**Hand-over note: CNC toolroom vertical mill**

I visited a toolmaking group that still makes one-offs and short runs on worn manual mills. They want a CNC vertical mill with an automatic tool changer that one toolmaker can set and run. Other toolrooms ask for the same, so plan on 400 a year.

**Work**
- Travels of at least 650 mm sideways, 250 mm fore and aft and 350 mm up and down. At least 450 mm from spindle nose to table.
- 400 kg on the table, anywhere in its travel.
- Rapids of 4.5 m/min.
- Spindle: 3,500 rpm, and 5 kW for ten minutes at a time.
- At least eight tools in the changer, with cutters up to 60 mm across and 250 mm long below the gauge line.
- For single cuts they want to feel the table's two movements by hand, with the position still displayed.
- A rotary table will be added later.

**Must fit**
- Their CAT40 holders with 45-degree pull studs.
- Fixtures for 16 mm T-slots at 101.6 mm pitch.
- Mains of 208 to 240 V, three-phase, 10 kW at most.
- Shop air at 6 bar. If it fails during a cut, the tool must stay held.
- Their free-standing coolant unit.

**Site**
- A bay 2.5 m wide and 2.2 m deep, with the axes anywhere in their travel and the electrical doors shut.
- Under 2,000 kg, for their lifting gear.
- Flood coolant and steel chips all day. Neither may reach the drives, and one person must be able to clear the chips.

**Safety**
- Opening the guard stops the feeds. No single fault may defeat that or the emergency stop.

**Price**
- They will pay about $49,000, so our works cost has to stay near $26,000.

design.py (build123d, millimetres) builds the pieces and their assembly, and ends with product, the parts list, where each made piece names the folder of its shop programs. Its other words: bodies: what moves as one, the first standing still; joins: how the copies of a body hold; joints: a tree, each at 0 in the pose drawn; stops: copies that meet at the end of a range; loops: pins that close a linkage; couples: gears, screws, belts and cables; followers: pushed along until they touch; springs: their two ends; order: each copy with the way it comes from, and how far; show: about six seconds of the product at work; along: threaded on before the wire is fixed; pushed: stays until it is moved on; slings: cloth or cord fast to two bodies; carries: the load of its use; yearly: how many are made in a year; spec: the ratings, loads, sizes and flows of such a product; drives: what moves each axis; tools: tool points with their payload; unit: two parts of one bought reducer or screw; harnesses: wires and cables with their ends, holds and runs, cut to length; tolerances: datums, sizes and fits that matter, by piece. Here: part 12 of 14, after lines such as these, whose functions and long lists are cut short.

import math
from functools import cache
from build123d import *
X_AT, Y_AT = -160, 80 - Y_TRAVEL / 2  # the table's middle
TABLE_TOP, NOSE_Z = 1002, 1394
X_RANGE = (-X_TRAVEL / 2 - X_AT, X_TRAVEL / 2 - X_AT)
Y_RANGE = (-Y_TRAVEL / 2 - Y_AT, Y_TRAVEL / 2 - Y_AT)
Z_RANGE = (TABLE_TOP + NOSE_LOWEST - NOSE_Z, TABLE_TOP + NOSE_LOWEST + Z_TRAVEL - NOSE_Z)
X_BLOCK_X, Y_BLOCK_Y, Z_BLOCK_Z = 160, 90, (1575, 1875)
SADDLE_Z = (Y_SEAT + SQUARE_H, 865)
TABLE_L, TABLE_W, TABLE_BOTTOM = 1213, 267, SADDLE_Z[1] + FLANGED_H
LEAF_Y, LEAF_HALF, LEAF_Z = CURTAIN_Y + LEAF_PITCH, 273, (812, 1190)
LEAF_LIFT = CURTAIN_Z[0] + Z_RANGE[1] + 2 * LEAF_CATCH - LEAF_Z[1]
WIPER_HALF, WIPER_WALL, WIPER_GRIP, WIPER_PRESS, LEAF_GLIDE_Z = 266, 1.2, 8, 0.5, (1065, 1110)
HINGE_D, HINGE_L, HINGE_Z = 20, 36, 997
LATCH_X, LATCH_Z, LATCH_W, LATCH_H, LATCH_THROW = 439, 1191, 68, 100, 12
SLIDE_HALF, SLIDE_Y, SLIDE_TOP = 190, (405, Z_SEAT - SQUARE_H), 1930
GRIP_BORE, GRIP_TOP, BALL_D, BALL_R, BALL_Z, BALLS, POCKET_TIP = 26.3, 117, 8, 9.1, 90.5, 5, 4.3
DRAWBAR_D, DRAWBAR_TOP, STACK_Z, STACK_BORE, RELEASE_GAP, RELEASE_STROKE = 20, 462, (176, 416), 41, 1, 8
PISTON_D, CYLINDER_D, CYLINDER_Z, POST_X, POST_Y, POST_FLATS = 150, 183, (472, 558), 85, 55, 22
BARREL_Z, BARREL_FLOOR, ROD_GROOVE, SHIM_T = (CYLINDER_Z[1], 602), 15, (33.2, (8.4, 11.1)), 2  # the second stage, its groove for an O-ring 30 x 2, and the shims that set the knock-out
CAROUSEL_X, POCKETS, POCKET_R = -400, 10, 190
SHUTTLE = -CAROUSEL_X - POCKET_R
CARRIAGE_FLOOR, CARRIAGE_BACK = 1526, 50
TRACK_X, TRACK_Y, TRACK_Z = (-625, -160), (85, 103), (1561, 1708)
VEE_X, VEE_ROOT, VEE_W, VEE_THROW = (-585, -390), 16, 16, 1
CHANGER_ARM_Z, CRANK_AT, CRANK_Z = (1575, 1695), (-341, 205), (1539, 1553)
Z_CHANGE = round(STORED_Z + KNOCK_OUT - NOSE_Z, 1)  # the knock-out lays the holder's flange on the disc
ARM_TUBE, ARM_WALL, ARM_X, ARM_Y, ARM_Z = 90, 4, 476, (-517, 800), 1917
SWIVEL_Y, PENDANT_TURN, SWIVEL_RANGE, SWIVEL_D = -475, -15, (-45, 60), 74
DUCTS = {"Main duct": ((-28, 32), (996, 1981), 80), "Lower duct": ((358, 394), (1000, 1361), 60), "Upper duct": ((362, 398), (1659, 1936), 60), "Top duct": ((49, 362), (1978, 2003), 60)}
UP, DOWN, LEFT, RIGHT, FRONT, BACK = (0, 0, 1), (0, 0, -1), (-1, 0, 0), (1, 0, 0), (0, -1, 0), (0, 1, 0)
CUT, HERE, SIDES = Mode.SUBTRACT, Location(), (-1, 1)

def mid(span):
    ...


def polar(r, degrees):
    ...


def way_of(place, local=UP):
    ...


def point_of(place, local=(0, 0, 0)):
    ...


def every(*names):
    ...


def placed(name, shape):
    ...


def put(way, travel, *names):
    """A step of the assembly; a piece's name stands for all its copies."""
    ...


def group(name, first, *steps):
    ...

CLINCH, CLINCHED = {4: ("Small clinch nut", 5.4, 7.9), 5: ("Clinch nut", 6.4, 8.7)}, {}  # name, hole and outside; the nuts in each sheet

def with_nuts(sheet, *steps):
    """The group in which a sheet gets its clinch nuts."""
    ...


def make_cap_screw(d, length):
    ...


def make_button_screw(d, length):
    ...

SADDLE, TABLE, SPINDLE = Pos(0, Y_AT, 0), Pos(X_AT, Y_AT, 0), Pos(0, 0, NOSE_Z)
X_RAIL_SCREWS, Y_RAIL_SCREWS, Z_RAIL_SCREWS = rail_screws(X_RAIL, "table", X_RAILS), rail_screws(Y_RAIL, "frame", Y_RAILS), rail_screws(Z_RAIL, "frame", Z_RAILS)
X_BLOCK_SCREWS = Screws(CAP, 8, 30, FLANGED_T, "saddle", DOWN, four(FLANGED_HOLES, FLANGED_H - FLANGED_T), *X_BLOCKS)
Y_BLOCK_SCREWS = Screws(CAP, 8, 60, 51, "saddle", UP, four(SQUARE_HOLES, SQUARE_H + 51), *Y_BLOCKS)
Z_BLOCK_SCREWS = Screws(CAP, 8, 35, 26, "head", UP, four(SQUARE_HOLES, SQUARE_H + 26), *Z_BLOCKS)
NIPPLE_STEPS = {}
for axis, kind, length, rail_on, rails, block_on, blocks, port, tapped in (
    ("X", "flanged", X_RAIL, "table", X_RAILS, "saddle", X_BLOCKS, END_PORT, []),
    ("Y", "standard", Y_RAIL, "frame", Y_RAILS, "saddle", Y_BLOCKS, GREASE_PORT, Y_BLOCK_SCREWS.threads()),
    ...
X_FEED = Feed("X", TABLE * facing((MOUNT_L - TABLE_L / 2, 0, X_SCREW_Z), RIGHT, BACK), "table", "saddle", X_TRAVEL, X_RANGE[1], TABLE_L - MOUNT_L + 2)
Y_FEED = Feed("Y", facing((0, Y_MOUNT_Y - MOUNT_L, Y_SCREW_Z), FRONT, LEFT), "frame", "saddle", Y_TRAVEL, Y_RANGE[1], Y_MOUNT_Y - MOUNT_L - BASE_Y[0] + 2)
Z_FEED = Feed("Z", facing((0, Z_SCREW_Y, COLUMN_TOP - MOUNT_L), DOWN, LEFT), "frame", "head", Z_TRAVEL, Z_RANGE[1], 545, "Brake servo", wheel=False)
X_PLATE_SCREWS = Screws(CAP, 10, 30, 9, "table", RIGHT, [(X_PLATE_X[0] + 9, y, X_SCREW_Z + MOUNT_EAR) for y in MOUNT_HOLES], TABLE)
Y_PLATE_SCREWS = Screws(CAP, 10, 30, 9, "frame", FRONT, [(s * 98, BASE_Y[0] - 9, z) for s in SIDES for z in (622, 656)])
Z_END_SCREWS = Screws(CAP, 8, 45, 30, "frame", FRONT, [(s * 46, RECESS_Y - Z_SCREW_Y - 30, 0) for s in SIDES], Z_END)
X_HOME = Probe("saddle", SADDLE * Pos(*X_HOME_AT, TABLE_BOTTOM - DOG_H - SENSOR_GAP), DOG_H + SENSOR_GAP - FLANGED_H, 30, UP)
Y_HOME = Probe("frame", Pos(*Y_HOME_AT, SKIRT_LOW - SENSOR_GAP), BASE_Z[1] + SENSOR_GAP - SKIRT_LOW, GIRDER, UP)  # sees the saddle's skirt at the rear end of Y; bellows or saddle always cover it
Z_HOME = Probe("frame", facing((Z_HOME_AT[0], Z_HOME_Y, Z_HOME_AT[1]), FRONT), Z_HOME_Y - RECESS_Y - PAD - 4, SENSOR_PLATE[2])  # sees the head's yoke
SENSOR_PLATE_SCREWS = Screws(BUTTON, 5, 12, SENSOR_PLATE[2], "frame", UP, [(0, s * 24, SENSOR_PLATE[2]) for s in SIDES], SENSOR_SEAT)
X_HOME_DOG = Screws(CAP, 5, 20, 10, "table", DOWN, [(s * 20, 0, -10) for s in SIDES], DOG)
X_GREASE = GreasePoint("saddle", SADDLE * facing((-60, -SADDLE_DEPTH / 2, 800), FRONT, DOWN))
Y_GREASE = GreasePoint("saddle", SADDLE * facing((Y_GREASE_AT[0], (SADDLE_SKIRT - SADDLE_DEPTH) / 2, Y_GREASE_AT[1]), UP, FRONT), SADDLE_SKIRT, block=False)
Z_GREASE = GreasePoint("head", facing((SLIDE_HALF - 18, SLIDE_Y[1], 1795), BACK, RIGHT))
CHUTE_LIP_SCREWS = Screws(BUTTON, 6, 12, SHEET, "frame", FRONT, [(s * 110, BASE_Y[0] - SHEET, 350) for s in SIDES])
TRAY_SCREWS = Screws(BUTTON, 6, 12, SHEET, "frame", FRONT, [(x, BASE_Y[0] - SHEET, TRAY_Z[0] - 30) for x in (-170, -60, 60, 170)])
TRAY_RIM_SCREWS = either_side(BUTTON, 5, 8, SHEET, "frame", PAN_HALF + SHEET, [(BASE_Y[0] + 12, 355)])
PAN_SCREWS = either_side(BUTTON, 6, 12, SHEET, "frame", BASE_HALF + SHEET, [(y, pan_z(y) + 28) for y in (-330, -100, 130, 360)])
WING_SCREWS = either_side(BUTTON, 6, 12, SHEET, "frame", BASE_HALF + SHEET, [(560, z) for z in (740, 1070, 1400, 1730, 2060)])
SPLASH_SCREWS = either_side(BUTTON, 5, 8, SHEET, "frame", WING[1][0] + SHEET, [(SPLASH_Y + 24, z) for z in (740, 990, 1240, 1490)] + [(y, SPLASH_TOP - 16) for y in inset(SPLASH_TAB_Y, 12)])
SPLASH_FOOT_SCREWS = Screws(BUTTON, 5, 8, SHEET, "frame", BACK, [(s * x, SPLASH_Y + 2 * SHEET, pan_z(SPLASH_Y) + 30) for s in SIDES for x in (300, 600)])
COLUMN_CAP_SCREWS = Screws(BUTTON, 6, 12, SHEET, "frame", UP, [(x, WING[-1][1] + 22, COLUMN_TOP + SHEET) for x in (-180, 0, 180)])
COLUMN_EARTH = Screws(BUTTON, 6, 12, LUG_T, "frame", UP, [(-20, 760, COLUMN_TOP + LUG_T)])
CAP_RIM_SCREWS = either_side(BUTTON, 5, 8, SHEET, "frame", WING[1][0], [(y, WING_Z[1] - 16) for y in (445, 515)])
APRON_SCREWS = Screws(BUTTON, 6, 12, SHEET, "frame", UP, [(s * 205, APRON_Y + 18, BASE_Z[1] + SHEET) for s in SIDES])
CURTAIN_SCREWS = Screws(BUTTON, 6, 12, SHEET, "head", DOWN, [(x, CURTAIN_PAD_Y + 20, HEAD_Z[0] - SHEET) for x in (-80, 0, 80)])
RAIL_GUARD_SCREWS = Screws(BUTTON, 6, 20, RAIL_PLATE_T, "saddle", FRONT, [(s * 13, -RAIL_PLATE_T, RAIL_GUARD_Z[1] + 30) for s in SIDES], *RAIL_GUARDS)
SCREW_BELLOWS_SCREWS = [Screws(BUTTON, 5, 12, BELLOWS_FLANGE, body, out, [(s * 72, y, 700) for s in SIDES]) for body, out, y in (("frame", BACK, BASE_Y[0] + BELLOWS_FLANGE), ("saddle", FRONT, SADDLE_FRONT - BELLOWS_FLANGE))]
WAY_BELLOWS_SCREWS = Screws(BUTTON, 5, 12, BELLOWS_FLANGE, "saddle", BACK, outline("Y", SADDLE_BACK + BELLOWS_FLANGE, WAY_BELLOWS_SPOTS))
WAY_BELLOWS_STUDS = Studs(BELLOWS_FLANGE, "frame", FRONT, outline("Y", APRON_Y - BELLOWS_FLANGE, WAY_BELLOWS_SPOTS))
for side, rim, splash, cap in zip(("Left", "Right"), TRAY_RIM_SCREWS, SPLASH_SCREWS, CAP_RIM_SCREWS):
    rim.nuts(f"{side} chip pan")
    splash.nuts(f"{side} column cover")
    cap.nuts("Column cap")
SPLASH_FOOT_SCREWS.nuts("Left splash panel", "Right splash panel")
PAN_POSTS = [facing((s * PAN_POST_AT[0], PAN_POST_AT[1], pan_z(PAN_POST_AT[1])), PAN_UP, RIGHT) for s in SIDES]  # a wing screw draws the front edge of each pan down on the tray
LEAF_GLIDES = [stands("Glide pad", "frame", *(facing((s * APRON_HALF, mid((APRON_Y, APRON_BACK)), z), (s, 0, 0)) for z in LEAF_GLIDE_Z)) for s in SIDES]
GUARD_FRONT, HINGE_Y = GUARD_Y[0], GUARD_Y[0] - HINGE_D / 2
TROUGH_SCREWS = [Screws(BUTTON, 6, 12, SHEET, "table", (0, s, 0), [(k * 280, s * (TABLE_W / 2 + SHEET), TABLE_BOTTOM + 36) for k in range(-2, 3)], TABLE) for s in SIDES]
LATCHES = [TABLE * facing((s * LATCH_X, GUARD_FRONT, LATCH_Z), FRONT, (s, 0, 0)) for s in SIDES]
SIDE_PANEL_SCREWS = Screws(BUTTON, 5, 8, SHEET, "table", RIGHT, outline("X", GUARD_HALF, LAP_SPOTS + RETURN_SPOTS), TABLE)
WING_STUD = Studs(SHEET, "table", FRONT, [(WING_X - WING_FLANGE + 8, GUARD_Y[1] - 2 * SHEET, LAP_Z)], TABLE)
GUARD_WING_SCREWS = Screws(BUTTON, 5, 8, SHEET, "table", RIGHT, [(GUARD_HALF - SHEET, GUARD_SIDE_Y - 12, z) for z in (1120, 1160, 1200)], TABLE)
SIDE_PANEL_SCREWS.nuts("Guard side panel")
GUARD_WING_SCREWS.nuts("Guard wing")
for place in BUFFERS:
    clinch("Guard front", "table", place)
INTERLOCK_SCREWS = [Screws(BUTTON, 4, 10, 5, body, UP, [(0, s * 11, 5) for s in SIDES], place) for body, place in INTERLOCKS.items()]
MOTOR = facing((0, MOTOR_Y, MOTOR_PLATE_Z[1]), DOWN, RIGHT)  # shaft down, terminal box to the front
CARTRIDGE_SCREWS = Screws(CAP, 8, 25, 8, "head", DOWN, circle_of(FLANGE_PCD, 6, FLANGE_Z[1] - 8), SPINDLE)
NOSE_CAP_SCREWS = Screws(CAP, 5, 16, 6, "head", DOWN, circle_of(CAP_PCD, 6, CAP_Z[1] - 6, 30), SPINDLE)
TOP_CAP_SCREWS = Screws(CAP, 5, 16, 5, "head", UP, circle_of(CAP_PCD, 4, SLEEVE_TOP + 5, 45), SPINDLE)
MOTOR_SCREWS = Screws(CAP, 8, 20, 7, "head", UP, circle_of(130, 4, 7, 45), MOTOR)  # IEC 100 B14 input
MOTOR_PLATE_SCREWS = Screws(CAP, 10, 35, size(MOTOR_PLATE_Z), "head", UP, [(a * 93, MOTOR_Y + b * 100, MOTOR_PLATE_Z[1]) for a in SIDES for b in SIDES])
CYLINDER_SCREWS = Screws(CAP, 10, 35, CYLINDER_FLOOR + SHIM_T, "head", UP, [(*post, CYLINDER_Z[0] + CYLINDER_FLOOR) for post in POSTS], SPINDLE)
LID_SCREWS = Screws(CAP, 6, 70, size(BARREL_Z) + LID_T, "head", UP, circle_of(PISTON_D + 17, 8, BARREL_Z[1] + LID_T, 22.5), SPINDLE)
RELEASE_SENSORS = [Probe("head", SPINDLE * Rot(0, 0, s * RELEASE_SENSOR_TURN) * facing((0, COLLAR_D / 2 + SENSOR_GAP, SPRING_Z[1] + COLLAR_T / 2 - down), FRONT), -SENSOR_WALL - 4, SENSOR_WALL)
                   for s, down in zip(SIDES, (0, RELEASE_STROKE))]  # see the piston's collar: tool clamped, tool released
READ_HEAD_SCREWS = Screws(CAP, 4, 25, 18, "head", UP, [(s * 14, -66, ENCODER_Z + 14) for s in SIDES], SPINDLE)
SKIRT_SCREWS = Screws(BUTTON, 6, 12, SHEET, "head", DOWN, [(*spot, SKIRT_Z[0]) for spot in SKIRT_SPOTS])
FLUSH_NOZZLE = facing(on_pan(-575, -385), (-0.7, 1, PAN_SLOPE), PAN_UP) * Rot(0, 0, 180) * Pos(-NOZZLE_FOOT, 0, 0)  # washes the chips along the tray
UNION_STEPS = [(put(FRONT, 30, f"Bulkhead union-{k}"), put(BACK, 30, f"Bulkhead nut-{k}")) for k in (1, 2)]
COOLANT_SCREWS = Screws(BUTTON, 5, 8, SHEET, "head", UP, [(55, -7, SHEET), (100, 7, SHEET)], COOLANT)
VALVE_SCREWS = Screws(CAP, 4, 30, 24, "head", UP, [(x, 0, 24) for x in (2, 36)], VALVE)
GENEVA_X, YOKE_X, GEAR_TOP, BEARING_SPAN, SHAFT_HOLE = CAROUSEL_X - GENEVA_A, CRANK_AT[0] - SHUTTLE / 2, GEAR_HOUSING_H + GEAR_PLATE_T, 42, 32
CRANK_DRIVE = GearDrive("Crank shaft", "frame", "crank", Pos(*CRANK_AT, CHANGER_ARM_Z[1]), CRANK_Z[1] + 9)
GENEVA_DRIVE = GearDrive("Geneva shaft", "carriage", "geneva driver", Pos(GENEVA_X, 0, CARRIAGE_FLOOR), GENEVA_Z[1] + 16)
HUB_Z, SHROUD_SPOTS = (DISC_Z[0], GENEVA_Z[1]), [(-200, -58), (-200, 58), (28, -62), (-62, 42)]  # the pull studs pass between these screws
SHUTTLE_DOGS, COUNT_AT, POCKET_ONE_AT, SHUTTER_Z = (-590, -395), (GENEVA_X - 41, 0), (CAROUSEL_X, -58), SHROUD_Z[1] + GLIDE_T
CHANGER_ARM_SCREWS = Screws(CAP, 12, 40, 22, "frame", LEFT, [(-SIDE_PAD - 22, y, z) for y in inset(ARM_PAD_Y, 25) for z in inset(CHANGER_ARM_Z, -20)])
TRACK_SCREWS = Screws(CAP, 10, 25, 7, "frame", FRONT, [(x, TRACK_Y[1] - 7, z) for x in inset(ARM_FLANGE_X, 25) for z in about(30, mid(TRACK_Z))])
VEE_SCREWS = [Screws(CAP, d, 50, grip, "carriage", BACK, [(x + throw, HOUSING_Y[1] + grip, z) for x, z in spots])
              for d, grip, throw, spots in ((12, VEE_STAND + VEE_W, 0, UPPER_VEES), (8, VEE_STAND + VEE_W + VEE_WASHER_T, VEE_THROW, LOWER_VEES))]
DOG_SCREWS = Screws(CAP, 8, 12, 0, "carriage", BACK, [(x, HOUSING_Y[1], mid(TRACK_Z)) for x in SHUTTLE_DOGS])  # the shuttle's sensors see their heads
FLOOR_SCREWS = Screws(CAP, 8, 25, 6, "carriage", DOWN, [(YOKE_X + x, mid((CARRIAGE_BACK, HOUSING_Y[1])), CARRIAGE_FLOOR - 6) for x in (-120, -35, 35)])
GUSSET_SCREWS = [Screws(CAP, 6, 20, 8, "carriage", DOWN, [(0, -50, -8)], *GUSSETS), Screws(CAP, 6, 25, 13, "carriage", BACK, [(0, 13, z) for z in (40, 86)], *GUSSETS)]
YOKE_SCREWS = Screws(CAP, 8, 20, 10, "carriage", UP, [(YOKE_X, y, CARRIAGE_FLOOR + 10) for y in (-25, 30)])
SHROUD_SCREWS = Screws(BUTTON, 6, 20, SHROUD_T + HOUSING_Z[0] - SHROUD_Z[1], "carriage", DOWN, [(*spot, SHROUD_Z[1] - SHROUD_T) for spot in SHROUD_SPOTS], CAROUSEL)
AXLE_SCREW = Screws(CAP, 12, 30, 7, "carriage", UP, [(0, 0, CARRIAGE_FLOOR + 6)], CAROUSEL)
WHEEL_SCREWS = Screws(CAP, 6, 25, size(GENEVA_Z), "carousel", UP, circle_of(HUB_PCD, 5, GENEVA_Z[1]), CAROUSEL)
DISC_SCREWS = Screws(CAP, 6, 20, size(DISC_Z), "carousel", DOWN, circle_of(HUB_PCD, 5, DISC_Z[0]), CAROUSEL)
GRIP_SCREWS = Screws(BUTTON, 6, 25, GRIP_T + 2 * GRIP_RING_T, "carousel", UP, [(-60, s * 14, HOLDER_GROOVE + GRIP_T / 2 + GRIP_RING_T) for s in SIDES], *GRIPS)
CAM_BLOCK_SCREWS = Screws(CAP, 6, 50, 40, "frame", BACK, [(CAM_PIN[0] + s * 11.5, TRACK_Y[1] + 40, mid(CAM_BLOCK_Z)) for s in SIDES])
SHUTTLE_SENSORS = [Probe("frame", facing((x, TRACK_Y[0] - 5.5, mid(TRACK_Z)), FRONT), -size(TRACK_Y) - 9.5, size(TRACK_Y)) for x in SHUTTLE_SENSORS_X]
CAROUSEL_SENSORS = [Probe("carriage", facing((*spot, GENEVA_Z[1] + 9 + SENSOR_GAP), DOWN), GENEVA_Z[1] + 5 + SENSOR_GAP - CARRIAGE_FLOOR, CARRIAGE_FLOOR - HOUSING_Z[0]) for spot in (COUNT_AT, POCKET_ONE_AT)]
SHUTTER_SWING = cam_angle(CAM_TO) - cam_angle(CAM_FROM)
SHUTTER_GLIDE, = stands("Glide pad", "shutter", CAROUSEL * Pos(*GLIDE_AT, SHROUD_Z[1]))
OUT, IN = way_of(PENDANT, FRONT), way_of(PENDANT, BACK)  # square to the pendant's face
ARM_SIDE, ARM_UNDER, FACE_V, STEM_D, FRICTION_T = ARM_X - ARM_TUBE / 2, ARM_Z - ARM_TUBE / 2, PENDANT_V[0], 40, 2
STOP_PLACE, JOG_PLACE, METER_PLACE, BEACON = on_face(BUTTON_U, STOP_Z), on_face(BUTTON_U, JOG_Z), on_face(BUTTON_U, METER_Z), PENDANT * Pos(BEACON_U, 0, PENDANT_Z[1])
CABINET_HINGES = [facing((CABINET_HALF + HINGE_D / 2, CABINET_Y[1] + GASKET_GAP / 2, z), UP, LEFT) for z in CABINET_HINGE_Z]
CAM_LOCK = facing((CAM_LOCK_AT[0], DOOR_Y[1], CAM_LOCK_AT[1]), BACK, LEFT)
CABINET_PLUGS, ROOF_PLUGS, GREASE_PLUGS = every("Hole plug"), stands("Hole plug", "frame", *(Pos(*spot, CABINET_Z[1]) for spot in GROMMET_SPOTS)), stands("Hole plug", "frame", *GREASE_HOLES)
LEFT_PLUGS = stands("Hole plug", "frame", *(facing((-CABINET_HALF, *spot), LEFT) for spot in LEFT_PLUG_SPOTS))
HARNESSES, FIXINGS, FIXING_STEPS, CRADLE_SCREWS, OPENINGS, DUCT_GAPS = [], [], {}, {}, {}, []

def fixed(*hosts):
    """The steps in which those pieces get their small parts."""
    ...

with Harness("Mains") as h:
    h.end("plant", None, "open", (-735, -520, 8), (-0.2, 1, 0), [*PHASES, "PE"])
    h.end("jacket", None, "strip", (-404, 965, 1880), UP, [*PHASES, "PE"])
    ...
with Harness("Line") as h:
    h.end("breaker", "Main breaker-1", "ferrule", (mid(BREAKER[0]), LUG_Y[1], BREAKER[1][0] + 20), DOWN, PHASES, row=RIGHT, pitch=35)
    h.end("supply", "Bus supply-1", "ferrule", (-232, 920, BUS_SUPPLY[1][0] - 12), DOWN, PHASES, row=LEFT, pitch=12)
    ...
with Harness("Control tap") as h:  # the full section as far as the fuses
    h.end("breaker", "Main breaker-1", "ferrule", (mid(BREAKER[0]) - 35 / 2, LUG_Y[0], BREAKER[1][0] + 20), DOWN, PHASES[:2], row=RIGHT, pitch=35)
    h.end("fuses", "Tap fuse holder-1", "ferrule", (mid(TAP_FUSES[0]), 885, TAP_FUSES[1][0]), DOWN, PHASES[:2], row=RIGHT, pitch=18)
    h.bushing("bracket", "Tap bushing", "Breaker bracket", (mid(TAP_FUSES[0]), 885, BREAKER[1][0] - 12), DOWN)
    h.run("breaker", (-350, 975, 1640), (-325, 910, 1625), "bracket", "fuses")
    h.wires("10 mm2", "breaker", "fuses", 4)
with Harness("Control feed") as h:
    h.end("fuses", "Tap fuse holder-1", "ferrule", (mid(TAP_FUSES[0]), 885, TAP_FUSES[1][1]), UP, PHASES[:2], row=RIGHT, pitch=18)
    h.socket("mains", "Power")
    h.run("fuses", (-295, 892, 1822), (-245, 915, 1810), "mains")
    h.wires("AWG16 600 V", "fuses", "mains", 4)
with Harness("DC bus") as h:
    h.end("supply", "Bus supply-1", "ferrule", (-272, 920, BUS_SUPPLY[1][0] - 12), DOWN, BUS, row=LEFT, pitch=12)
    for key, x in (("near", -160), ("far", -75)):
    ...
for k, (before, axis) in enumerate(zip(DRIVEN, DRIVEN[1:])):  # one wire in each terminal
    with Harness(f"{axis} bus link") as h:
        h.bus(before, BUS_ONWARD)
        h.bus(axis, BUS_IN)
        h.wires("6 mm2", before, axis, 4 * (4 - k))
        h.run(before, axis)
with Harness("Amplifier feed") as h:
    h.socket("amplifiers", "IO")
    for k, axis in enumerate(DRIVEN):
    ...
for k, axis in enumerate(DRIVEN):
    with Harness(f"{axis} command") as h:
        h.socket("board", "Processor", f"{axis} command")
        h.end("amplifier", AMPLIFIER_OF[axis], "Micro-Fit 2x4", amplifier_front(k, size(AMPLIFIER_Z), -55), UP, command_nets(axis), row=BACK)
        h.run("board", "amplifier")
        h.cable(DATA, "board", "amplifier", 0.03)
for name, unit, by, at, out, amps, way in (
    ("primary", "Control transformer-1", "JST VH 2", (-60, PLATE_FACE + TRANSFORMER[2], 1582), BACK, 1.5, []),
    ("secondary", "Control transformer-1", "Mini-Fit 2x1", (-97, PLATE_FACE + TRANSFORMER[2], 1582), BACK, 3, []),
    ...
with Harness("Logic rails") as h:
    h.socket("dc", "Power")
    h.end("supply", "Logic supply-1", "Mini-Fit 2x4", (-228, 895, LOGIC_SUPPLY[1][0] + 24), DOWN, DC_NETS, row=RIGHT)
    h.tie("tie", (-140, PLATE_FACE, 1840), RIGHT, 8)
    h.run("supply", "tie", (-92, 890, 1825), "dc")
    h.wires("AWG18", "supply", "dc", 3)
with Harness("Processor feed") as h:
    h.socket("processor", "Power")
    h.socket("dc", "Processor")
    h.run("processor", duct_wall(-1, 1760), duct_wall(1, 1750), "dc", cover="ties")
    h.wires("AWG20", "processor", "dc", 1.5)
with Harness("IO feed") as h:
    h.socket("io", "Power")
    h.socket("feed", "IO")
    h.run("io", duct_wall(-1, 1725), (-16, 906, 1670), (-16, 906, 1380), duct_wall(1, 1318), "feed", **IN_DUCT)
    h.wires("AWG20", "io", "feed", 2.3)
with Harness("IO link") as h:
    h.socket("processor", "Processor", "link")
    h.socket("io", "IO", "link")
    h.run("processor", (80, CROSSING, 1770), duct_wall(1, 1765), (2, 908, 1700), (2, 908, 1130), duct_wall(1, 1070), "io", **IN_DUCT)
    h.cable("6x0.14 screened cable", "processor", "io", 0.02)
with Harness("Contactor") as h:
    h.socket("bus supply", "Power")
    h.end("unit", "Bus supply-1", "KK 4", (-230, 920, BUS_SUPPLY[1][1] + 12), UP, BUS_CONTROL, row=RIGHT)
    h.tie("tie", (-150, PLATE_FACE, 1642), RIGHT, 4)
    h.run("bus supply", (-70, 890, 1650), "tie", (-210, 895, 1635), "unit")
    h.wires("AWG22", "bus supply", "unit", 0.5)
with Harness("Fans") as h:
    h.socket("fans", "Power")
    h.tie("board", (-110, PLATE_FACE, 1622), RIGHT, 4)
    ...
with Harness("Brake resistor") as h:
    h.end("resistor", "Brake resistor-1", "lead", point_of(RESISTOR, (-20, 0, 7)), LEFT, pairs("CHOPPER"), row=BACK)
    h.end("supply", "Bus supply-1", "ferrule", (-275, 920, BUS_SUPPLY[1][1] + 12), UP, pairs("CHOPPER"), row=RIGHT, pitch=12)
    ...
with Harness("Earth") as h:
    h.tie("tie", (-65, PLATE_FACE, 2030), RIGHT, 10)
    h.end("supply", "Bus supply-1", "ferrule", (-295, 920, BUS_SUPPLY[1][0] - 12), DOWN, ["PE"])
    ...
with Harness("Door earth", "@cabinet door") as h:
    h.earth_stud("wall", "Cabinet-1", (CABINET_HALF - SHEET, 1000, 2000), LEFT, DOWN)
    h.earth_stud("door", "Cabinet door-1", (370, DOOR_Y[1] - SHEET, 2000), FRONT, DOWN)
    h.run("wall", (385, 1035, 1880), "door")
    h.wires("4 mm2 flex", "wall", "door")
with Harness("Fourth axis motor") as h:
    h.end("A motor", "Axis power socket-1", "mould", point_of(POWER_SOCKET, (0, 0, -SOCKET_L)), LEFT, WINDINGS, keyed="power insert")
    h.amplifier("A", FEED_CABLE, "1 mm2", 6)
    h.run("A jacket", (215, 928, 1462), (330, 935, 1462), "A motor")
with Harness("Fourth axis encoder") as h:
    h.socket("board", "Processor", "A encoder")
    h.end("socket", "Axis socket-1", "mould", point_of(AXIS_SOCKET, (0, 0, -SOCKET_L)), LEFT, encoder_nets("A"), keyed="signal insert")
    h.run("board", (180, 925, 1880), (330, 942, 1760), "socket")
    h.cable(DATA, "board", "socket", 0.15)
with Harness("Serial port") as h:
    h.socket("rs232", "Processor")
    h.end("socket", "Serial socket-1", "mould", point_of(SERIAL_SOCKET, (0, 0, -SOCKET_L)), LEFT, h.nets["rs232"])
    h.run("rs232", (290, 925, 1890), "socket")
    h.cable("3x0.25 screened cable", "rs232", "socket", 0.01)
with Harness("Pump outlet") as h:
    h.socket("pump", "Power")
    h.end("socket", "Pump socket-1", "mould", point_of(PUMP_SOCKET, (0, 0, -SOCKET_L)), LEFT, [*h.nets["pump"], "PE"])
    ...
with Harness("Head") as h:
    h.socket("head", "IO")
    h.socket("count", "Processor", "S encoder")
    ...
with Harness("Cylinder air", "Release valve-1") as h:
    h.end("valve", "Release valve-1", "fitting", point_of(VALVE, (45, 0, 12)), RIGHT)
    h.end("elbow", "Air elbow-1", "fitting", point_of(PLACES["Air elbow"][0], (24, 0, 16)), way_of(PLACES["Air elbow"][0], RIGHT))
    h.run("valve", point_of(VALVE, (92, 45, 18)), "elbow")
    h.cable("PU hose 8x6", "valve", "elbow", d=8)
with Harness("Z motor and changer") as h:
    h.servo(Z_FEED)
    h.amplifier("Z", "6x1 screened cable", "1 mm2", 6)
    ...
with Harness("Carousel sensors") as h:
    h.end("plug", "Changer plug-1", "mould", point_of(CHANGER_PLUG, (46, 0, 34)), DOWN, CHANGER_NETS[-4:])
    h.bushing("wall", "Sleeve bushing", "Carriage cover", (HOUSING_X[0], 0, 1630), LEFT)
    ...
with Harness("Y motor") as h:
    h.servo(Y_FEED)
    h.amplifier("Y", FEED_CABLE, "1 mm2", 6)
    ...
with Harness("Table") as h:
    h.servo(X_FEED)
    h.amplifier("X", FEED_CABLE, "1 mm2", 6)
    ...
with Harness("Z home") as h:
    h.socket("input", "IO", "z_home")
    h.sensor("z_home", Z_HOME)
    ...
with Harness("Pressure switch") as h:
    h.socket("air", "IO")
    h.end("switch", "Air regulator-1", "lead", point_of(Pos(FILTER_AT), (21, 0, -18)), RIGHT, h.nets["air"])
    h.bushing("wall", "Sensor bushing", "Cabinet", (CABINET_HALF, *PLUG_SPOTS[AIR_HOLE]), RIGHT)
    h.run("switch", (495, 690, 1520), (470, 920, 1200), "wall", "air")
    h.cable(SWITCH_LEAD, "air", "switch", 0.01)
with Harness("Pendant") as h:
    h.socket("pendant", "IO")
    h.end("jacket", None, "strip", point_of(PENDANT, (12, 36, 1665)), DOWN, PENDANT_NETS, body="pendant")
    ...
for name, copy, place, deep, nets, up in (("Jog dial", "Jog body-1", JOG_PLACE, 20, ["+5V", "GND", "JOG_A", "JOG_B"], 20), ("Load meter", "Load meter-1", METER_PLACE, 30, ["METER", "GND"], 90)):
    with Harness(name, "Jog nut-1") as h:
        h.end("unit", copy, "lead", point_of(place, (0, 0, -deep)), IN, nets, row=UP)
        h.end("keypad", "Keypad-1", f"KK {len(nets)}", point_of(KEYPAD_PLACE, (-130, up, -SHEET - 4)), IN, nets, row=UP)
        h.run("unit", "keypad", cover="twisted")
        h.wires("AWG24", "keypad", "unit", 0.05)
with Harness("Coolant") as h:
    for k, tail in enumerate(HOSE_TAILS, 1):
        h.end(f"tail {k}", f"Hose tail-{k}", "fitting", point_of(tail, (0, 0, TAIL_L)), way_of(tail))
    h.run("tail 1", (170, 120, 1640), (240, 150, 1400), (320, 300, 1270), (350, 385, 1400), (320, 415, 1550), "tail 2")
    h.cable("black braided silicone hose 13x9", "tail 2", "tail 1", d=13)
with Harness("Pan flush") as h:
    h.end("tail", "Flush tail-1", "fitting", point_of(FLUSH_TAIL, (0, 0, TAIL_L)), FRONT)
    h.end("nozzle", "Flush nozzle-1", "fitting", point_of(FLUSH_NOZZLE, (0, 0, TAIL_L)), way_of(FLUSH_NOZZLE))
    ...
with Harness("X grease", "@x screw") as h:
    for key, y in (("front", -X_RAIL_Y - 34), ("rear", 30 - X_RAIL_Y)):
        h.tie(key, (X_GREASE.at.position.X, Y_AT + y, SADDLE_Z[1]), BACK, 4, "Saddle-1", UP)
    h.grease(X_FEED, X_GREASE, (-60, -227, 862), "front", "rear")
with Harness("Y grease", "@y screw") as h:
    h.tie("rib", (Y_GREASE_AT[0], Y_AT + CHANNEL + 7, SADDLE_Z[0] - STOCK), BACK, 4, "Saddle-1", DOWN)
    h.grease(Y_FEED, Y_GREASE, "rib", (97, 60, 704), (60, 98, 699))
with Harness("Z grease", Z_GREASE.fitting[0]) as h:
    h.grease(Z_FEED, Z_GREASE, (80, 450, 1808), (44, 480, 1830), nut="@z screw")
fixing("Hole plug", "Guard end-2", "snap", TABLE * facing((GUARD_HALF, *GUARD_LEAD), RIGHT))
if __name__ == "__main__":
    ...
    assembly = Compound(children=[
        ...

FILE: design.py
        *placed("Button screw M4x10", make_button_screw(4, 10)),  # Button screw M4x10
        *placed("Button screw M5x6", make_button_screw(5, 6)),  # Button screw M5x6
        *placed("Button screw M5x8", make_button_screw(5, 8)),  # Button screw M5x8
        *placed("Button screw M5x10", make_button_screw(5, 10)),  # Button screw M5x10
        *placed("Button screw M5x12", make_button_screw(5, 12)),  # Button screw M5x12
        *placed("Button screw M6x12", make_button_screw(6, 12)),  # Button screw M6x12
        *placed("Button screw M6x20", make_button_screw(6, 20)),  # Button screw M6x20
        *placed("Button screw M6x25", make_button_screw(6, 25)),  # Button screw M6x25
        *placed("Button screw M8x20", make_button_screw(8, 20)),  # Button screw M8x20
        *placed("Cap screw M4x20", make_cap_screw(4, 20)),  # Cap screw M4x20
        *placed("Cap screw M4x25", make_cap_screw(4, 25)),  # Cap screw M4x25
        *placed("Cap screw M4x30", make_cap_screw(4, 30)),  # Cap screw M4x30
        *placed("Cap screw M5x16", make_cap_screw(5, 16)),  # Cap screw M5x16
        *placed("Cap screw M5x20", make_cap_screw(5, 20)),  # Cap screw M5x20
        *placed("Cap screw M5x50", make_cap_screw(5, 50)),  # Cap screw M5x50
        *placed("Cap screw M6x20", make_cap_screw(6, 20)),  # Cap screw M6x20
        *placed("Cap screw M6x25", make_cap_screw(6, 25)),  # Cap screw M6x25
        *placed("Cap screw M6x50", make_cap_screw(6, 50)),  # Cap screw M6x50
        *placed("Cap screw M6x70", make_cap_screw(6, 70)),  # Cap screw M6x70
        *placed("Cap screw M6x85", make_cap_screw(6, 85)),  # Cap screw M6x85
        *placed("Cap screw M8x12", make_cap_screw(8, 12)),  # Cap screw M8x12
        *placed("Cap screw M8x20", make_cap_screw(8, 20)),  # Cap screw M8x20
        *placed("Cap screw M8x25", make_cap_screw(8, 25)),  # Cap screw M8x25
        *placed("Cap screw M8x30", make_cap_screw(8, 30)),  # Cap screw M8x30
        *placed("Cap screw M8x35", make_cap_screw(8, 35)),  # Cap screw M8x35
        *placed("Cap screw M8x45", make_cap_screw(8, 45)),  # Cap screw M8x45
        *placed("Cap screw M8x50", make_cap_screw(8, 50)),  # Cap screw M8x50
        *placed("Cap screw M8x60", make_cap_screw(8, 60)),  # Cap screw M8x60
        *placed("Cap screw M10x25", make_cap_screw(10, 25)),  # Cap screw M10x25
        *placed("Cap screw M10x30", make_cap_screw(10, 30)),  # Cap screw M10x30
        *placed("Cap screw M10x35", make_cap_screw(10, 35)),  # Cap screw M10x35
        *placed("Cap screw M10x40", make_cap_screw(10, 40)),  # Cap screw M10x40
        *placed("Cap screw M12x30", make_cap_screw(12, 30)),  # Cap screw M12x30
        *placed("Cap screw M12x40", make_cap_screw(12, 40)),  # Cap screw M12x40
        *placed("Cap screw M12x50", make_cap_screw(12, 50)),  # Cap screw M12x50
    ])


# ---------------------------------------------------------------- joints, joins and order
def slide(name, on, moves, at, axis, span, **words):
    return {"name": name, "type": "slide", "on": on, "moves": moves, "at": list(at), "axis": list(axis), "range": list(span), **words}


def hinge(name, on, moves, at, axis, span=None, **words):
    return {"name": name, "type": "hinge", "on": on, "moves": moves, "at": list(at), "axis": list(axis), **({"range": list(span)} if span else {}), **words}


def joined(how, host, *guests):
    return [[copy, host, how] for copy in put(None, 0, *guests)["put"]]


FEEDS, AT_CHANGE, NOSE = (X_FEED, Y_FEED, Z_FEED), {"z axis": Z_CHANGE}, (0, 0, NOSE_Z)
JOINTS = [
    slide("y axis", "frame", "saddle", (0, Y_AT, SADDLE_Z[0]), BACK, Y_RANGE),
    slide("x axis", "saddle", "table", (0, Y_AT, TABLE_BOTTOM), RIGHT, X_RANGE),
    slide("z axis", "frame", "head", (0, SLIDE_Y[1], mid(Z_BLOCK_Z)), UP, Z_RANGE),
    slide("cover leaf", "frame", "cover leaf", (0, LEAF_Y, mid(LEAF_GLIDE_Z)), UP, (0, LEAF_LIFT)),
    *(feed.joint() for feed in FEEDS),
    hinge("spindle", "head", "spindle", NOSE, UP),
    hinge("spindle motor", "head", "spindle motor", point_of(MOTOR), UP),
    slide("tool release", "head", "release piston", point_of(SPINDLE, (0, 0, CYLINDER_Z[1])), DOWN, (0, RELEASE_STROKE)),
    slide("booster", "head", "booster piston", point_of(SPINDLE, (0, 0, BARREL_Z[1])), DOWN, (0, RELEASE_STROKE)),
    slide("drawbar", "spindle", "drawbar", point_of(SPINDLE, (0, 0, GRIP_TOP)), DOWN, (0, RELEASE_STROKE - RELEASE_GAP)),
    hinge("shuttle crank", "frame", "crank", (*CRANK_AT, CHANGER_ARM_Z[1]), DOWN, (0, 180), after=AT_CHANGE),
    slide("shuttle", "frame", "carriage", (mid(VEE_X), mid(TRACK_Y), mid(TRACK_Z)), RIGHT, (0, SHUTTLE), after=AT_CHANGE),
    hinge("shutter", "carriage", "shutter", (CAROUSEL_X, 0, SHUTTER_Z + 1), UP, (0, SHUTTER_SWING), after=AT_CHANGE),
    hinge("geneva", "carriage", "geneva driver", (GENEVA_X, 0, CARRIAGE_FLOOR), UP),
    hinge("carousel", "carriage", "carousel", (CAROUSEL_X, 0, mid(HUB_Z)), UP),
    hinge("guard door", "table", "guard door", point_of(TABLE, (0, HINGE_Y, HINGE_Z)), RIGHT, (0, 180), after={"left latch": LATCH_THROW, "right latch": LATCH_THROW}, holds_by=["Latch bolt-1", "Guard front-1"]),
    *(slide(f"{side} latch", "guard door", f"{side} latch", point_of(latch, (0, 0, -8)), way_of(latch, LEFT), (0, LATCH_THROW)) for side, latch in zip(("left", "right"), LATCHES)),
    hinge("pendant", "frame", "pendant", (ARM_X, SWIVEL_Y, ARM_UNDER), UP, SWIVEL_RANGE, holds_by=["Friction washer-2", "Pendant arm-1"]),
    slide("stop button", "pendant", "stop button", point_of(STOP_PLACE), IN, (0, 5)),
    hinge("jog dial", "pendant", "jog dial", point_of(JOG_PLACE), OUT, holds_by=["Jog dial-1", "Jog body-1"]),
    hinge("cabinet door", "frame", "cabinet door", point_of(CABINET_HINGES[0]), DOWN, (0, 180), after={"cabinet lock": 90}, lifts_off=True),
    hinge("cabinet lock", "cabinet door", "cabinet lock", point_of(CAM_LOCK), BACK, (0, 90), holds_by=["Cam lock insert-1", "Cam lock body-1"]),
]

JOINS = [
    *(join for feed in FEEDS for join in joined("clamp", f"{feed.axis} ball screw-1", *feed.copy["Screw hub"], *feed.copy["Screw bumper"])),
    *([feed.copy["Motor hub"][0], feed.motor[1], "clamp"] for feed in FEEDS),
    *(join for feed in FEEDS for join in joined("press", f"{feed.axis} ball screw-1", feed.far_bearing[1], *feed.copy["Thrust inner ring"])),
    *joined("weld", "Rail guard-1", "Rail guard strap-1", "Rail guard strap-2"), *joined("weld", "Rail guard-2", "Rail guard strap-3", "Rail guard strap-4"),  # spot welds
    *([*pair, "weld"] for pair in zip(every("Rail guard plate"), every("Rail guard"))),
    *joined("weld", "Column cap-1", "Conduit stand"), *joined("snap", "Column cap-1", "Cap grommet"), *joined("snap", "Tool tray-1", "Tray grommet"), *joined("rests", "Tray grommet-1", "Toolholder"),
    *joined("weld", "Tool tray-1", "Tray gutter", "Gutter side", "Tray gusset", "Tray dam", "Pan post"), *joined("weld", "Tray gutter-1", "Gutter side", "Gutter spigot", "Tray gusset"),
    *joined("rests", "Tool tray-1", "Chip basket"),
    *joined("glue", "Z way cover-1", "Cover wiper-1", "Catch cap"), *joined("glue", "Cover leaf-1", "Cover wiper-2"), *joined("glue", "Apron-1", *LEAF_GLIDES[0], *LEAF_GLIDES[1]),
    *joined("weld", "Guard front-1", "Front trough", "Guard end", "Door stop", "Interlock pad-2", "Hinge pin half-1", "Hinge pin half-2"),
    *joined("weld", "Front trough-1", "Guard end"), *joined("weld", "Rear trough-1", "Guard end", "Guard back", "Drain spigot"), *joined("weld", "Guard back-1", "Guard end"),
    *(join for k in (1, 2) for join in (*joined("weld", f"End floor-{k}", f"Guard end-{k}", "Front trough", "Rear trough"), *joined("glue", f"End floor-{k}", f"End seal-{k}"))),
    *joined("weld", "Guard end-1", "Conduit bracket"), *joined("magnet", "Left chip pan-1", "Flush nozzle"), *FIXINGS,
    *([*pair, "crimp"] for pair in zip(every("Hose ferrule", "Flush ferrule"), every("Hose tail", "Flush tail", "Flush nozzle"))),
    *joined("weld", "Guard door-1", "Interlock pad-1", "Hinge socket half-1", "Hinge socket half-2"), *joined("snap", "Guard door-1", "Latch case"),
    *joined("press", "Spindle shaft-1", "Spindle pulley", "Spindle inner ring"),
    *joined("press", "Table-1", *X_FEED.dowels), *joined("press", "Base and column-1", *Y_FEED.dowels, *Z_FEED.dowels),
    *(join for sheet, nuts in CLINCHED.items() for join in joined("press", f"{sheet}-1", *nuts)),
    *joined("press", "Apron-1", *WAY_BELLOWS_STUDS.studs), *joined("press", "Guard back-1", *WING_STUD.studs),
    *([plug, f"{side} column cover-1", "snap"] for plug, side in zip(GREASE_PLUGS, ("Left", "Right"))),
    *joined("weld", "Shroud top-1", "Shroud band"), *joined("weld", "Shutter plate-1", "Shutter skirt", "Cam track"), *joined("glue", "Shutter plate-1", SHUTTER_GLIDE), *joined("press", "Cam block-1", "Cam pin"),
    *joined("press", "Geneva driver-1", "Geneva pin", GENEVA_DRIVE.cross_pin), *joined("press", "Geneva shaft-1", GENEVA_DRIVE.cross_pin), *joined("press", "Geneva wheel-1", "Pocket one pin"),
    *(join for drive in (CRANK_DRIVE, GENEVA_DRIVE) for join in joined("press", f"{drive.shaft}-1", *(inner for _, inner in drive.rings))),
    *joined("press", "Carousel hub-1", "Hub dowel"), *joined("press", "Shuttle crank-1", CRANK_DRIVE.cross_pin), *joined("press", "Crank shaft-1", CRANK_DRIVE.cross_pin),
    *joined("weld", "Pendant arm-1", "Arm bracket", "Arm cap tab"), *joined("weld", "Arm bracket-1", "Bracket rib"), ["Arm grommet-1", "Arm bracket-1", "snap"],
    *joined("weld", "Pendant shell-1", "Pendant top", "Pendant bottom", "Face lug"), *joined("weld", "Pendant top-1", "Swivel post"),
    *joined("press", "Swivel post-1", "Swivel stop pin"), *joined("weld", "Pendant face-1", "Keypad stud"),
    *joined("weld", "Cabinet-1", "Cabinet roof", "Cabinet floor", "Plate spacer", "Hinge pin half-3", "Hinge pin half-4"), *joined("snap", "Cabinet-1", *CABINET_PLUGS, *LEFT_PLUGS), *joined("glue", "Cabinet-1", "Door gasket", "Vent filter"),
    *joined("glue", "Handle shroud-1", "Handle gasket"),
    *joined("snap", "Cabinet roof-1", *ROOF_PLUGS), *joined("weld", "Resistor cover-1", "Resistor back"), *joined("solder", "Power board-1", "Double breaker", "Single breaker"),
    *joined("weld", "Cabinet door-1", "Door pocket", "Hinge socket half-3", "Hinge socket half-4"), *([f"{name} lid-1", f"{name}-1", "clamp"] for name in DUCTS),  # the lids clip on
]

AXES_ORDER = [
    put(None, 0, "Base and column"), put(DOWN, 130, "Levelling foot"), put(UP, 50, "Levelling nut"), *fixed("Base and column"),
    *Y_HOME, put(UP, 60, "Y rail"), *Y_RAIL_SCREWS, put(FRONT, 450, "Y guide block"), *NIPPLE_STEPS["Y"],
    put(FRONT, 60, "Z rail"), *Z_RAIL_SCREWS, put(UP, 700, "Z guide block"), *NIPPLE_STEPS["Z"], group("z home", ["Sensor plate"], *Z_HOME), put(FRONT, 70, "@z home"), *SENSOR_PLATE_SCREWS,
    group("saddle", ["Saddle"], *X_GREASE, *Y_GREASE, *fixed("Saddle")), put(UP, 200, "@saddle"), *Y_BLOCK_SCREWS, *Y_FEED.steps("Y bearing plate", Y_PLATE_SCREWS),
    put(UP, 60, "X guide block"), *X_BLOCK_SCREWS, *NIPPLE_STEPS["X"], *X_HOME,
    put(UP, 200, "Screw bellows"), *SCREW_BELLOWS_SCREWS[0], {"put": SCREW_BELLOWS_SCREWS[1].copies, "path": [[0, -40, 0], [0, 0, 300]]},
    *(step for k in (1, 2) for step in (group(f"rail guard {k}", [f"Rail guard-{k}"], put(BACK, 20, f"Rail guard plate-{k}"), put(UP, 20, f"Rail guard strap-{2 * k - 1}", f"Rail guard strap-{2 * k}")),
                                        put(FRONT, 100, f"@rail guard {k}"))), *RAIL_GUARD_SCREWS,
    group("table", ["Table"], put(DOWN, 60, "X rail"), *X_RAIL_SCREWS, put(DOWN, 30, "X home dog"), *X_HOME_DOG),
    *X_FEED.steps("X bearing plate", X_PLATE_SCREWS, put(RIGHT, 1350, "@table")),
    group("head", ["Head"], *Z_GREASE), put(FRONT, 300, "@head"), *Z_BLOCK_SCREWS, *Z_FEED.steps("Z bearing block", Z_END_SCREWS),
]
HEAD_ORDER = [
    group("drawbar", ["Drawbar"], *(put((*polar(1, 360 * k / BALLS), 0), 20, f"Gripper ball-{k + 1}") for k in range(BALLS))),
    group("cartridge", ["Spindle shaft"], *(put(UP, 450, f"Spindle outer ring-{k}", f"Spindle inner ring-{k}") for k in (1, 2)), put(UP, 450, "Spindle spacer"), put(UP, 450, "Spindle sleeve"),
          put(DOWN, 60, "Nose cap"), *NOSE_CAP_SCREWS, *(put(UP, 180, f"Spindle outer ring-{k}", f"Spindle inner ring-{k}") for k in (3, 4)), put(UP, 140, "Spindle lock nut"),
          put(UP, 120, "Top cap"), *TOP_CAP_SCREWS, put(UP, 100, "Encoder ring"), put(RIGHT, 20, "Encoder set screw"), put(UP, 100, "Spindle pulley"),
          put(DOWN, 500, "@drawbar"), put(UP, 280, "Disc spring stack"), put(UP, 60, "Drawbar nut"), put(UP, 40, "Drawbar lock nut")),
    put(DOWN, 345, "@cartridge"), put(DOWN, 170, *CARTRIDGE_SCREWS.copies), put(FRONT, 60, "Encoder head"), *READ_HEAD_SCREWS,
    group("spindle motor", ["Spindle motor housing", "Spindle motor shaft"], put(DOWN, 60, "Motor pulley"), put(RIGHT, 30, "Pulley set screw"), put(DOWN, 80, "Motor plate"), *MOTOR_SCREWS),
    put(UP, 120, "@spindle motor"), {"put": ["Spindle belt-1"], "in_place": "wound"}, *MOTOR_PLATE_SCREWS, put(UP, 40, "Release post"),  # the endless belt is looped on with the motor slid forward
    group("piston", ["Release piston"], put(UP, 30, "Piston seal-1")), group("booster", ["Booster piston"], put(UP, 30, "Piston seal-2")), group("barrel", ["Booster barrel"], put(UP, 50, "Rod seal")),
    group("release cylinder", ["Release cylinder"], put(UP, 90, "Return spring"), put(UP, 110, "@piston"), put(UP, 20, "Lid seal-1"), put(UP, 30, "@barrel"), put(UP, 60, "@booster"),
          put(UP, 20, "Lid seal-2"), put(UP, 30, "Release lid"), *LID_SCREWS, put(UP, 20, "Air elbow-1"), *RELEASE_SENSORS[0], *RELEASE_SENSORS[1]),
    put(UP, 20, "Release shim"), put(UP, 600, "@release cylinder"), *CYLINDER_SCREWS, put(UP, 30, "Release valve"), *VALVE_SCREWS,
]
COVER_ORDER = [
    group("cover leaf", ["Cover leaf"], put(DOWN, 20, "Cover wiper-2")), group("z way cover", ["Z way cover"], put(DOWN, 20, "Cover wiper-1"), put(UP, 20, "Catch cap")),
    group("apron", ["Apron"], put(BACK, 14, *WAY_BELLOWS_STUDS.studs), put(LEFT, 10, *LEAF_GLIDES[0]), put(RIGHT, 10, *LEAF_GLIDES[1])),
    {"put": ["@apron"], "path": [[0, 0, 90], [0, -120, 0]]}, *APRON_SCREWS,
    {"put": ["Way bellows-1"], "path": [[0, 0, 120], [600, 0, 0]]}, *WAY_BELLOWS_SCREWS, put(FRONT, 12, *WAY_BELLOWS_STUDS.nuts),
    {"put": ["@cover leaf"], "path": [[0, 0, 180], [0, -100, 0]]}, {"put": ["@z way cover"], "path": [[0, 0, -220], [0, -100, 0]]}, *CURTAIN_SCREWS,
    with_nuts("Left column cover", put(LEFT, 20, GREASE_PLUGS[0]), *fixed("Left column cover")), with_nuts("Right column cover", put(RIGHT, 20, GREASE_PLUGS[1])),
    put(UP, 1800, "@left column cover"), put(UP, 1800, "@right column cover"), *WING_SCREWS[0], *WING_SCREWS[1],
    with_nuts("Column cap", put(FRONT, 30, "Conduit stand"), put(UP, 30, "Conduit gland-2"), put(DOWN, 30, "Conduit gland nut-2"), put(BACK, 20, "Cap grommet")),

    put(UP, 320, "@column cap"), *COLUMN_CAP_SCREWS, *COLUMN_EARTH, *CAP_RIM_SCREWS[0], *CAP_RIM_SCREWS[1],
    with_nuts("Left splash panel", *fixed("Left splash panel"), *UNION_STEPS[1], put(FRONT, 30, "Flush tail"), put(FRONT, 30, "Flush ferrule-1")), with_nuts("Right splash panel"), put(LEFT, 100, "@left splash panel"), put(RIGHT, 100, "@right splash panel"), *SPLASH_SCREWS[0], *SPLASH_SCREWS[1],
    with_nuts("Left chip pan"), with_nuts("Right chip pan"), *({"put": [f"@{side} chip pan"], "path": [[10 * s, 0, 0], [0, 0, -40], [200 * s, 0, 0]]} for s, side in zip(SIDES, ("left", "right"))),
    *PAN_SCREWS[0], *PAN_SCREWS[1], *SPLASH_FOOT_SCREWS, *fixed("Left chip pan"), group("flush nozzle", ["Flush nozzle"], put(way_of(FLUSH_NOZZLE), 30, "Flush ferrule-2")), put(UP, 30, "@flush nozzle"),
    put(FRONT, 40, "Chute lip"), *CHUTE_LIP_SCREWS, group("tool tray", ["Tool tray"], put(DOWN, 60, "Tray gutter"), put(DOWN, 70, "Gutter side"), put(DOWN, 30, "Gutter spigot", "Tray gusset"), put(UP, 60, "Pan post", "Tray dam")),
    {"put": ["@tool tray"], "path": [[0, 0, -20], [0, -100, 0]]}, *TRAY_SCREWS, *TRAY_RIM_SCREWS[0], *TRAY_RIM_SCREWS[1], put(way_of(PAN_POSTS[0]), 30, "Wing screw"),
    *(put(UP, 90, copy) for copy in every("Tray grommet")), *({"put": [copy], "path": [[0, 0, 120], [0, -300, 0]]} for copy in every("Chip basket")),
    group("guard door", ["Guard door"], put(FRONT, 30, "Hinge socket half-1", "Hinge socket half-2"), put(BACK, 30, "Interlock pad-1")),
    with_nuts("Guard front", put(BACK, 30, "Door stop", "Interlock pad-2"), put(BACK, 30, "Front trough"), put(BACK, 30, "Guard end"), put(LEFT, 30, "Conduit bracket"), put(BACK, 100, "Rear trough"), put(BACK, 30, "Guard back"),
          put(UP, 160, "End floor"), put(RIGHT, 20, "End seal-1"), put(LEFT, 20, "End seal-2"),
          put(BACK, 14, *WING_STUD.studs), put(DOWN, 60, "Drain spigot"), put(FRONT, 60, "@guard door"), put(LEFT, 40, "Hinge pin half-1"), put(RIGHT, 40, "Hinge pin half-2"), put(FRONT, 20, "Door buffer"),
          put(BACK, 40, "Interlock magnet", "Interlock switch"), *(put(BACK, 50, *screws.copies) for screws in INTERLOCK_SCREWS), *fixed("Guard front", "Guard end", "Conduit bracket")),
    {"put": ["@guard front"], "path": [[0, 0, 200], [0, -700, 0]]}, *TROUGH_SCREWS[0], *TROUGH_SCREWS[1],
    *({"put": list(pair), "path": [[0, 60, 0], [0, 0, 150]]} for pair in zip(every("Latch case"), every("Latch bolt"))),
    with_nuts("Guard side panel"), {"put": ["@guard side panel"], "path": [[-30, 0, 0], [0, 40, 0], [0, 0, 220]]}, *SIDE_PANEL_SCREWS, with_nuts("Guard wing"),
    {"put": ["@guard wing"], "path": [[0, -12, 0], [-60, 0, 0], [0, 0, 220]]}, *GUARD_WING_SCREWS, put(FRONT, 12, *WING_STUD.nuts),
    group("head skirt", ["Head skirt"], put(DOWN, 30, "Coolant block"), *COOLANT_SCREWS, put(RIGHT, 20, "Coolant plug"), put(DOWN, 20, "Coolant nozzle"), put(UP, 40, "Hose tail-1"), put(UP, 30, "Hose ferrule-1")),
    put(DOWN, 160, "@head skirt"), *SKIRT_SCREWS,
]
CHANGER_ORDER = [
    put(LEFT, 100, "Changer arm"), *CHANGER_ARM_SCREWS, put(FRONT, 60, "Shuttle track"), *TRACK_SCREWS, *SHUTTLE_SENSORS[0], *SHUTTLE_SENSORS[1], *CRANK_DRIVE,
    put(DOWN, 40, "Shuttle crank"), put(BACK, 50, CRANK_DRIVE.cross_pin),
    group("shutter", ["Shutter plate"], put(DOWN, 30, "Shutter skirt"), put(UP, 30, "Cam track"), put(DOWN, 30, SHUTTER_GLIDE)), group("shroud", ["Shroud top"], put(DOWN, 30, "Shroud band")),
    group("geneva driver", ["Geneva driver"], put(DOWN, 30, "Geneva pin")),
    group("carousel", ["Carousel hub"], put(DOWN, 30, "Hub outer ring-1", "Hub inner ring-1"), put(UP, 100, "Hub spacer"), put(UP, 30, "Hub outer ring-2", "Hub inner ring-2"),
          put(DOWN, 30, "Hub dowel-1"), put(UP, 30, "Hub dowel-2"), put(DOWN, 30, "Carousel disc"), *DISC_SCREWS,
          put(UP, 110, "Grip ring-1"), put(UP, 30, "Tool grip"), put(UP, 100, "Grip ring-2"), *GRIP_SCREWS, put(UP, 30, "Geneva wheel"), *WHEEL_SCREWS, put(UP, 30, "Pocket one pin")),
    group("carriage", ["Carriage"], put(DOWN, 30, "Carriage floor"), *FLOOR_SCREWS, put(FRONT, 150, "Carriage gusset"), *GUSSET_SCREWS[0], *GUSSET_SCREWS[1],
          put(DOWN, 80, "Carousel axle"), put(UP, 20, "Axle washer"), *AXLE_SCREW, put(BACK, 150, "Shuttle yoke"), *YOKE_SCREWS, *GENEVA_DRIVE,
          put(DOWN, 170, "Shutter washer-1"), put(DOWN, 180, "@shutter"), put(DOWN, 170, "Shutter washer-2"), put(DOWN, 30, "Shroud spacer"), put(DOWN, 300, "@shroud"), *SHROUD_SCREWS, *CAROUSEL_SENSORS[0], *CAROUSEL_SENSORS[1],
          put(DOWN, 160, "@geneva driver"), put(BACK, 50, GENEVA_DRIVE.cross_pin), put(DOWN, 160, "@carousel"), put(DOWN, 40, "Hub lock nut"),
          put(BACK, 40, "Wheel spacer", "Wheel eccentric"), put(BACK, 40, "Vee wheel"), put(BACK, 20, "Wheel washer"), *VEE_SCREWS[0], *VEE_SCREWS[1], *DOG_SCREWS),
    put(LEFT, 500, "@carriage"), {"put": ["Crank roller-1"], "path": [[0, 0, -14], [0, 100, 0], [0, 0, -60]]},
    group("cam block", ["Cam block"], put(DOWN, 40, "Cam pin")), {"put": ["@cam block"], "path": [[0, 0, 12], [0, 60, 0], [0, 0, 400]]}, *CAM_BLOCK_SCREWS, *fixed("Gear motor"),
]
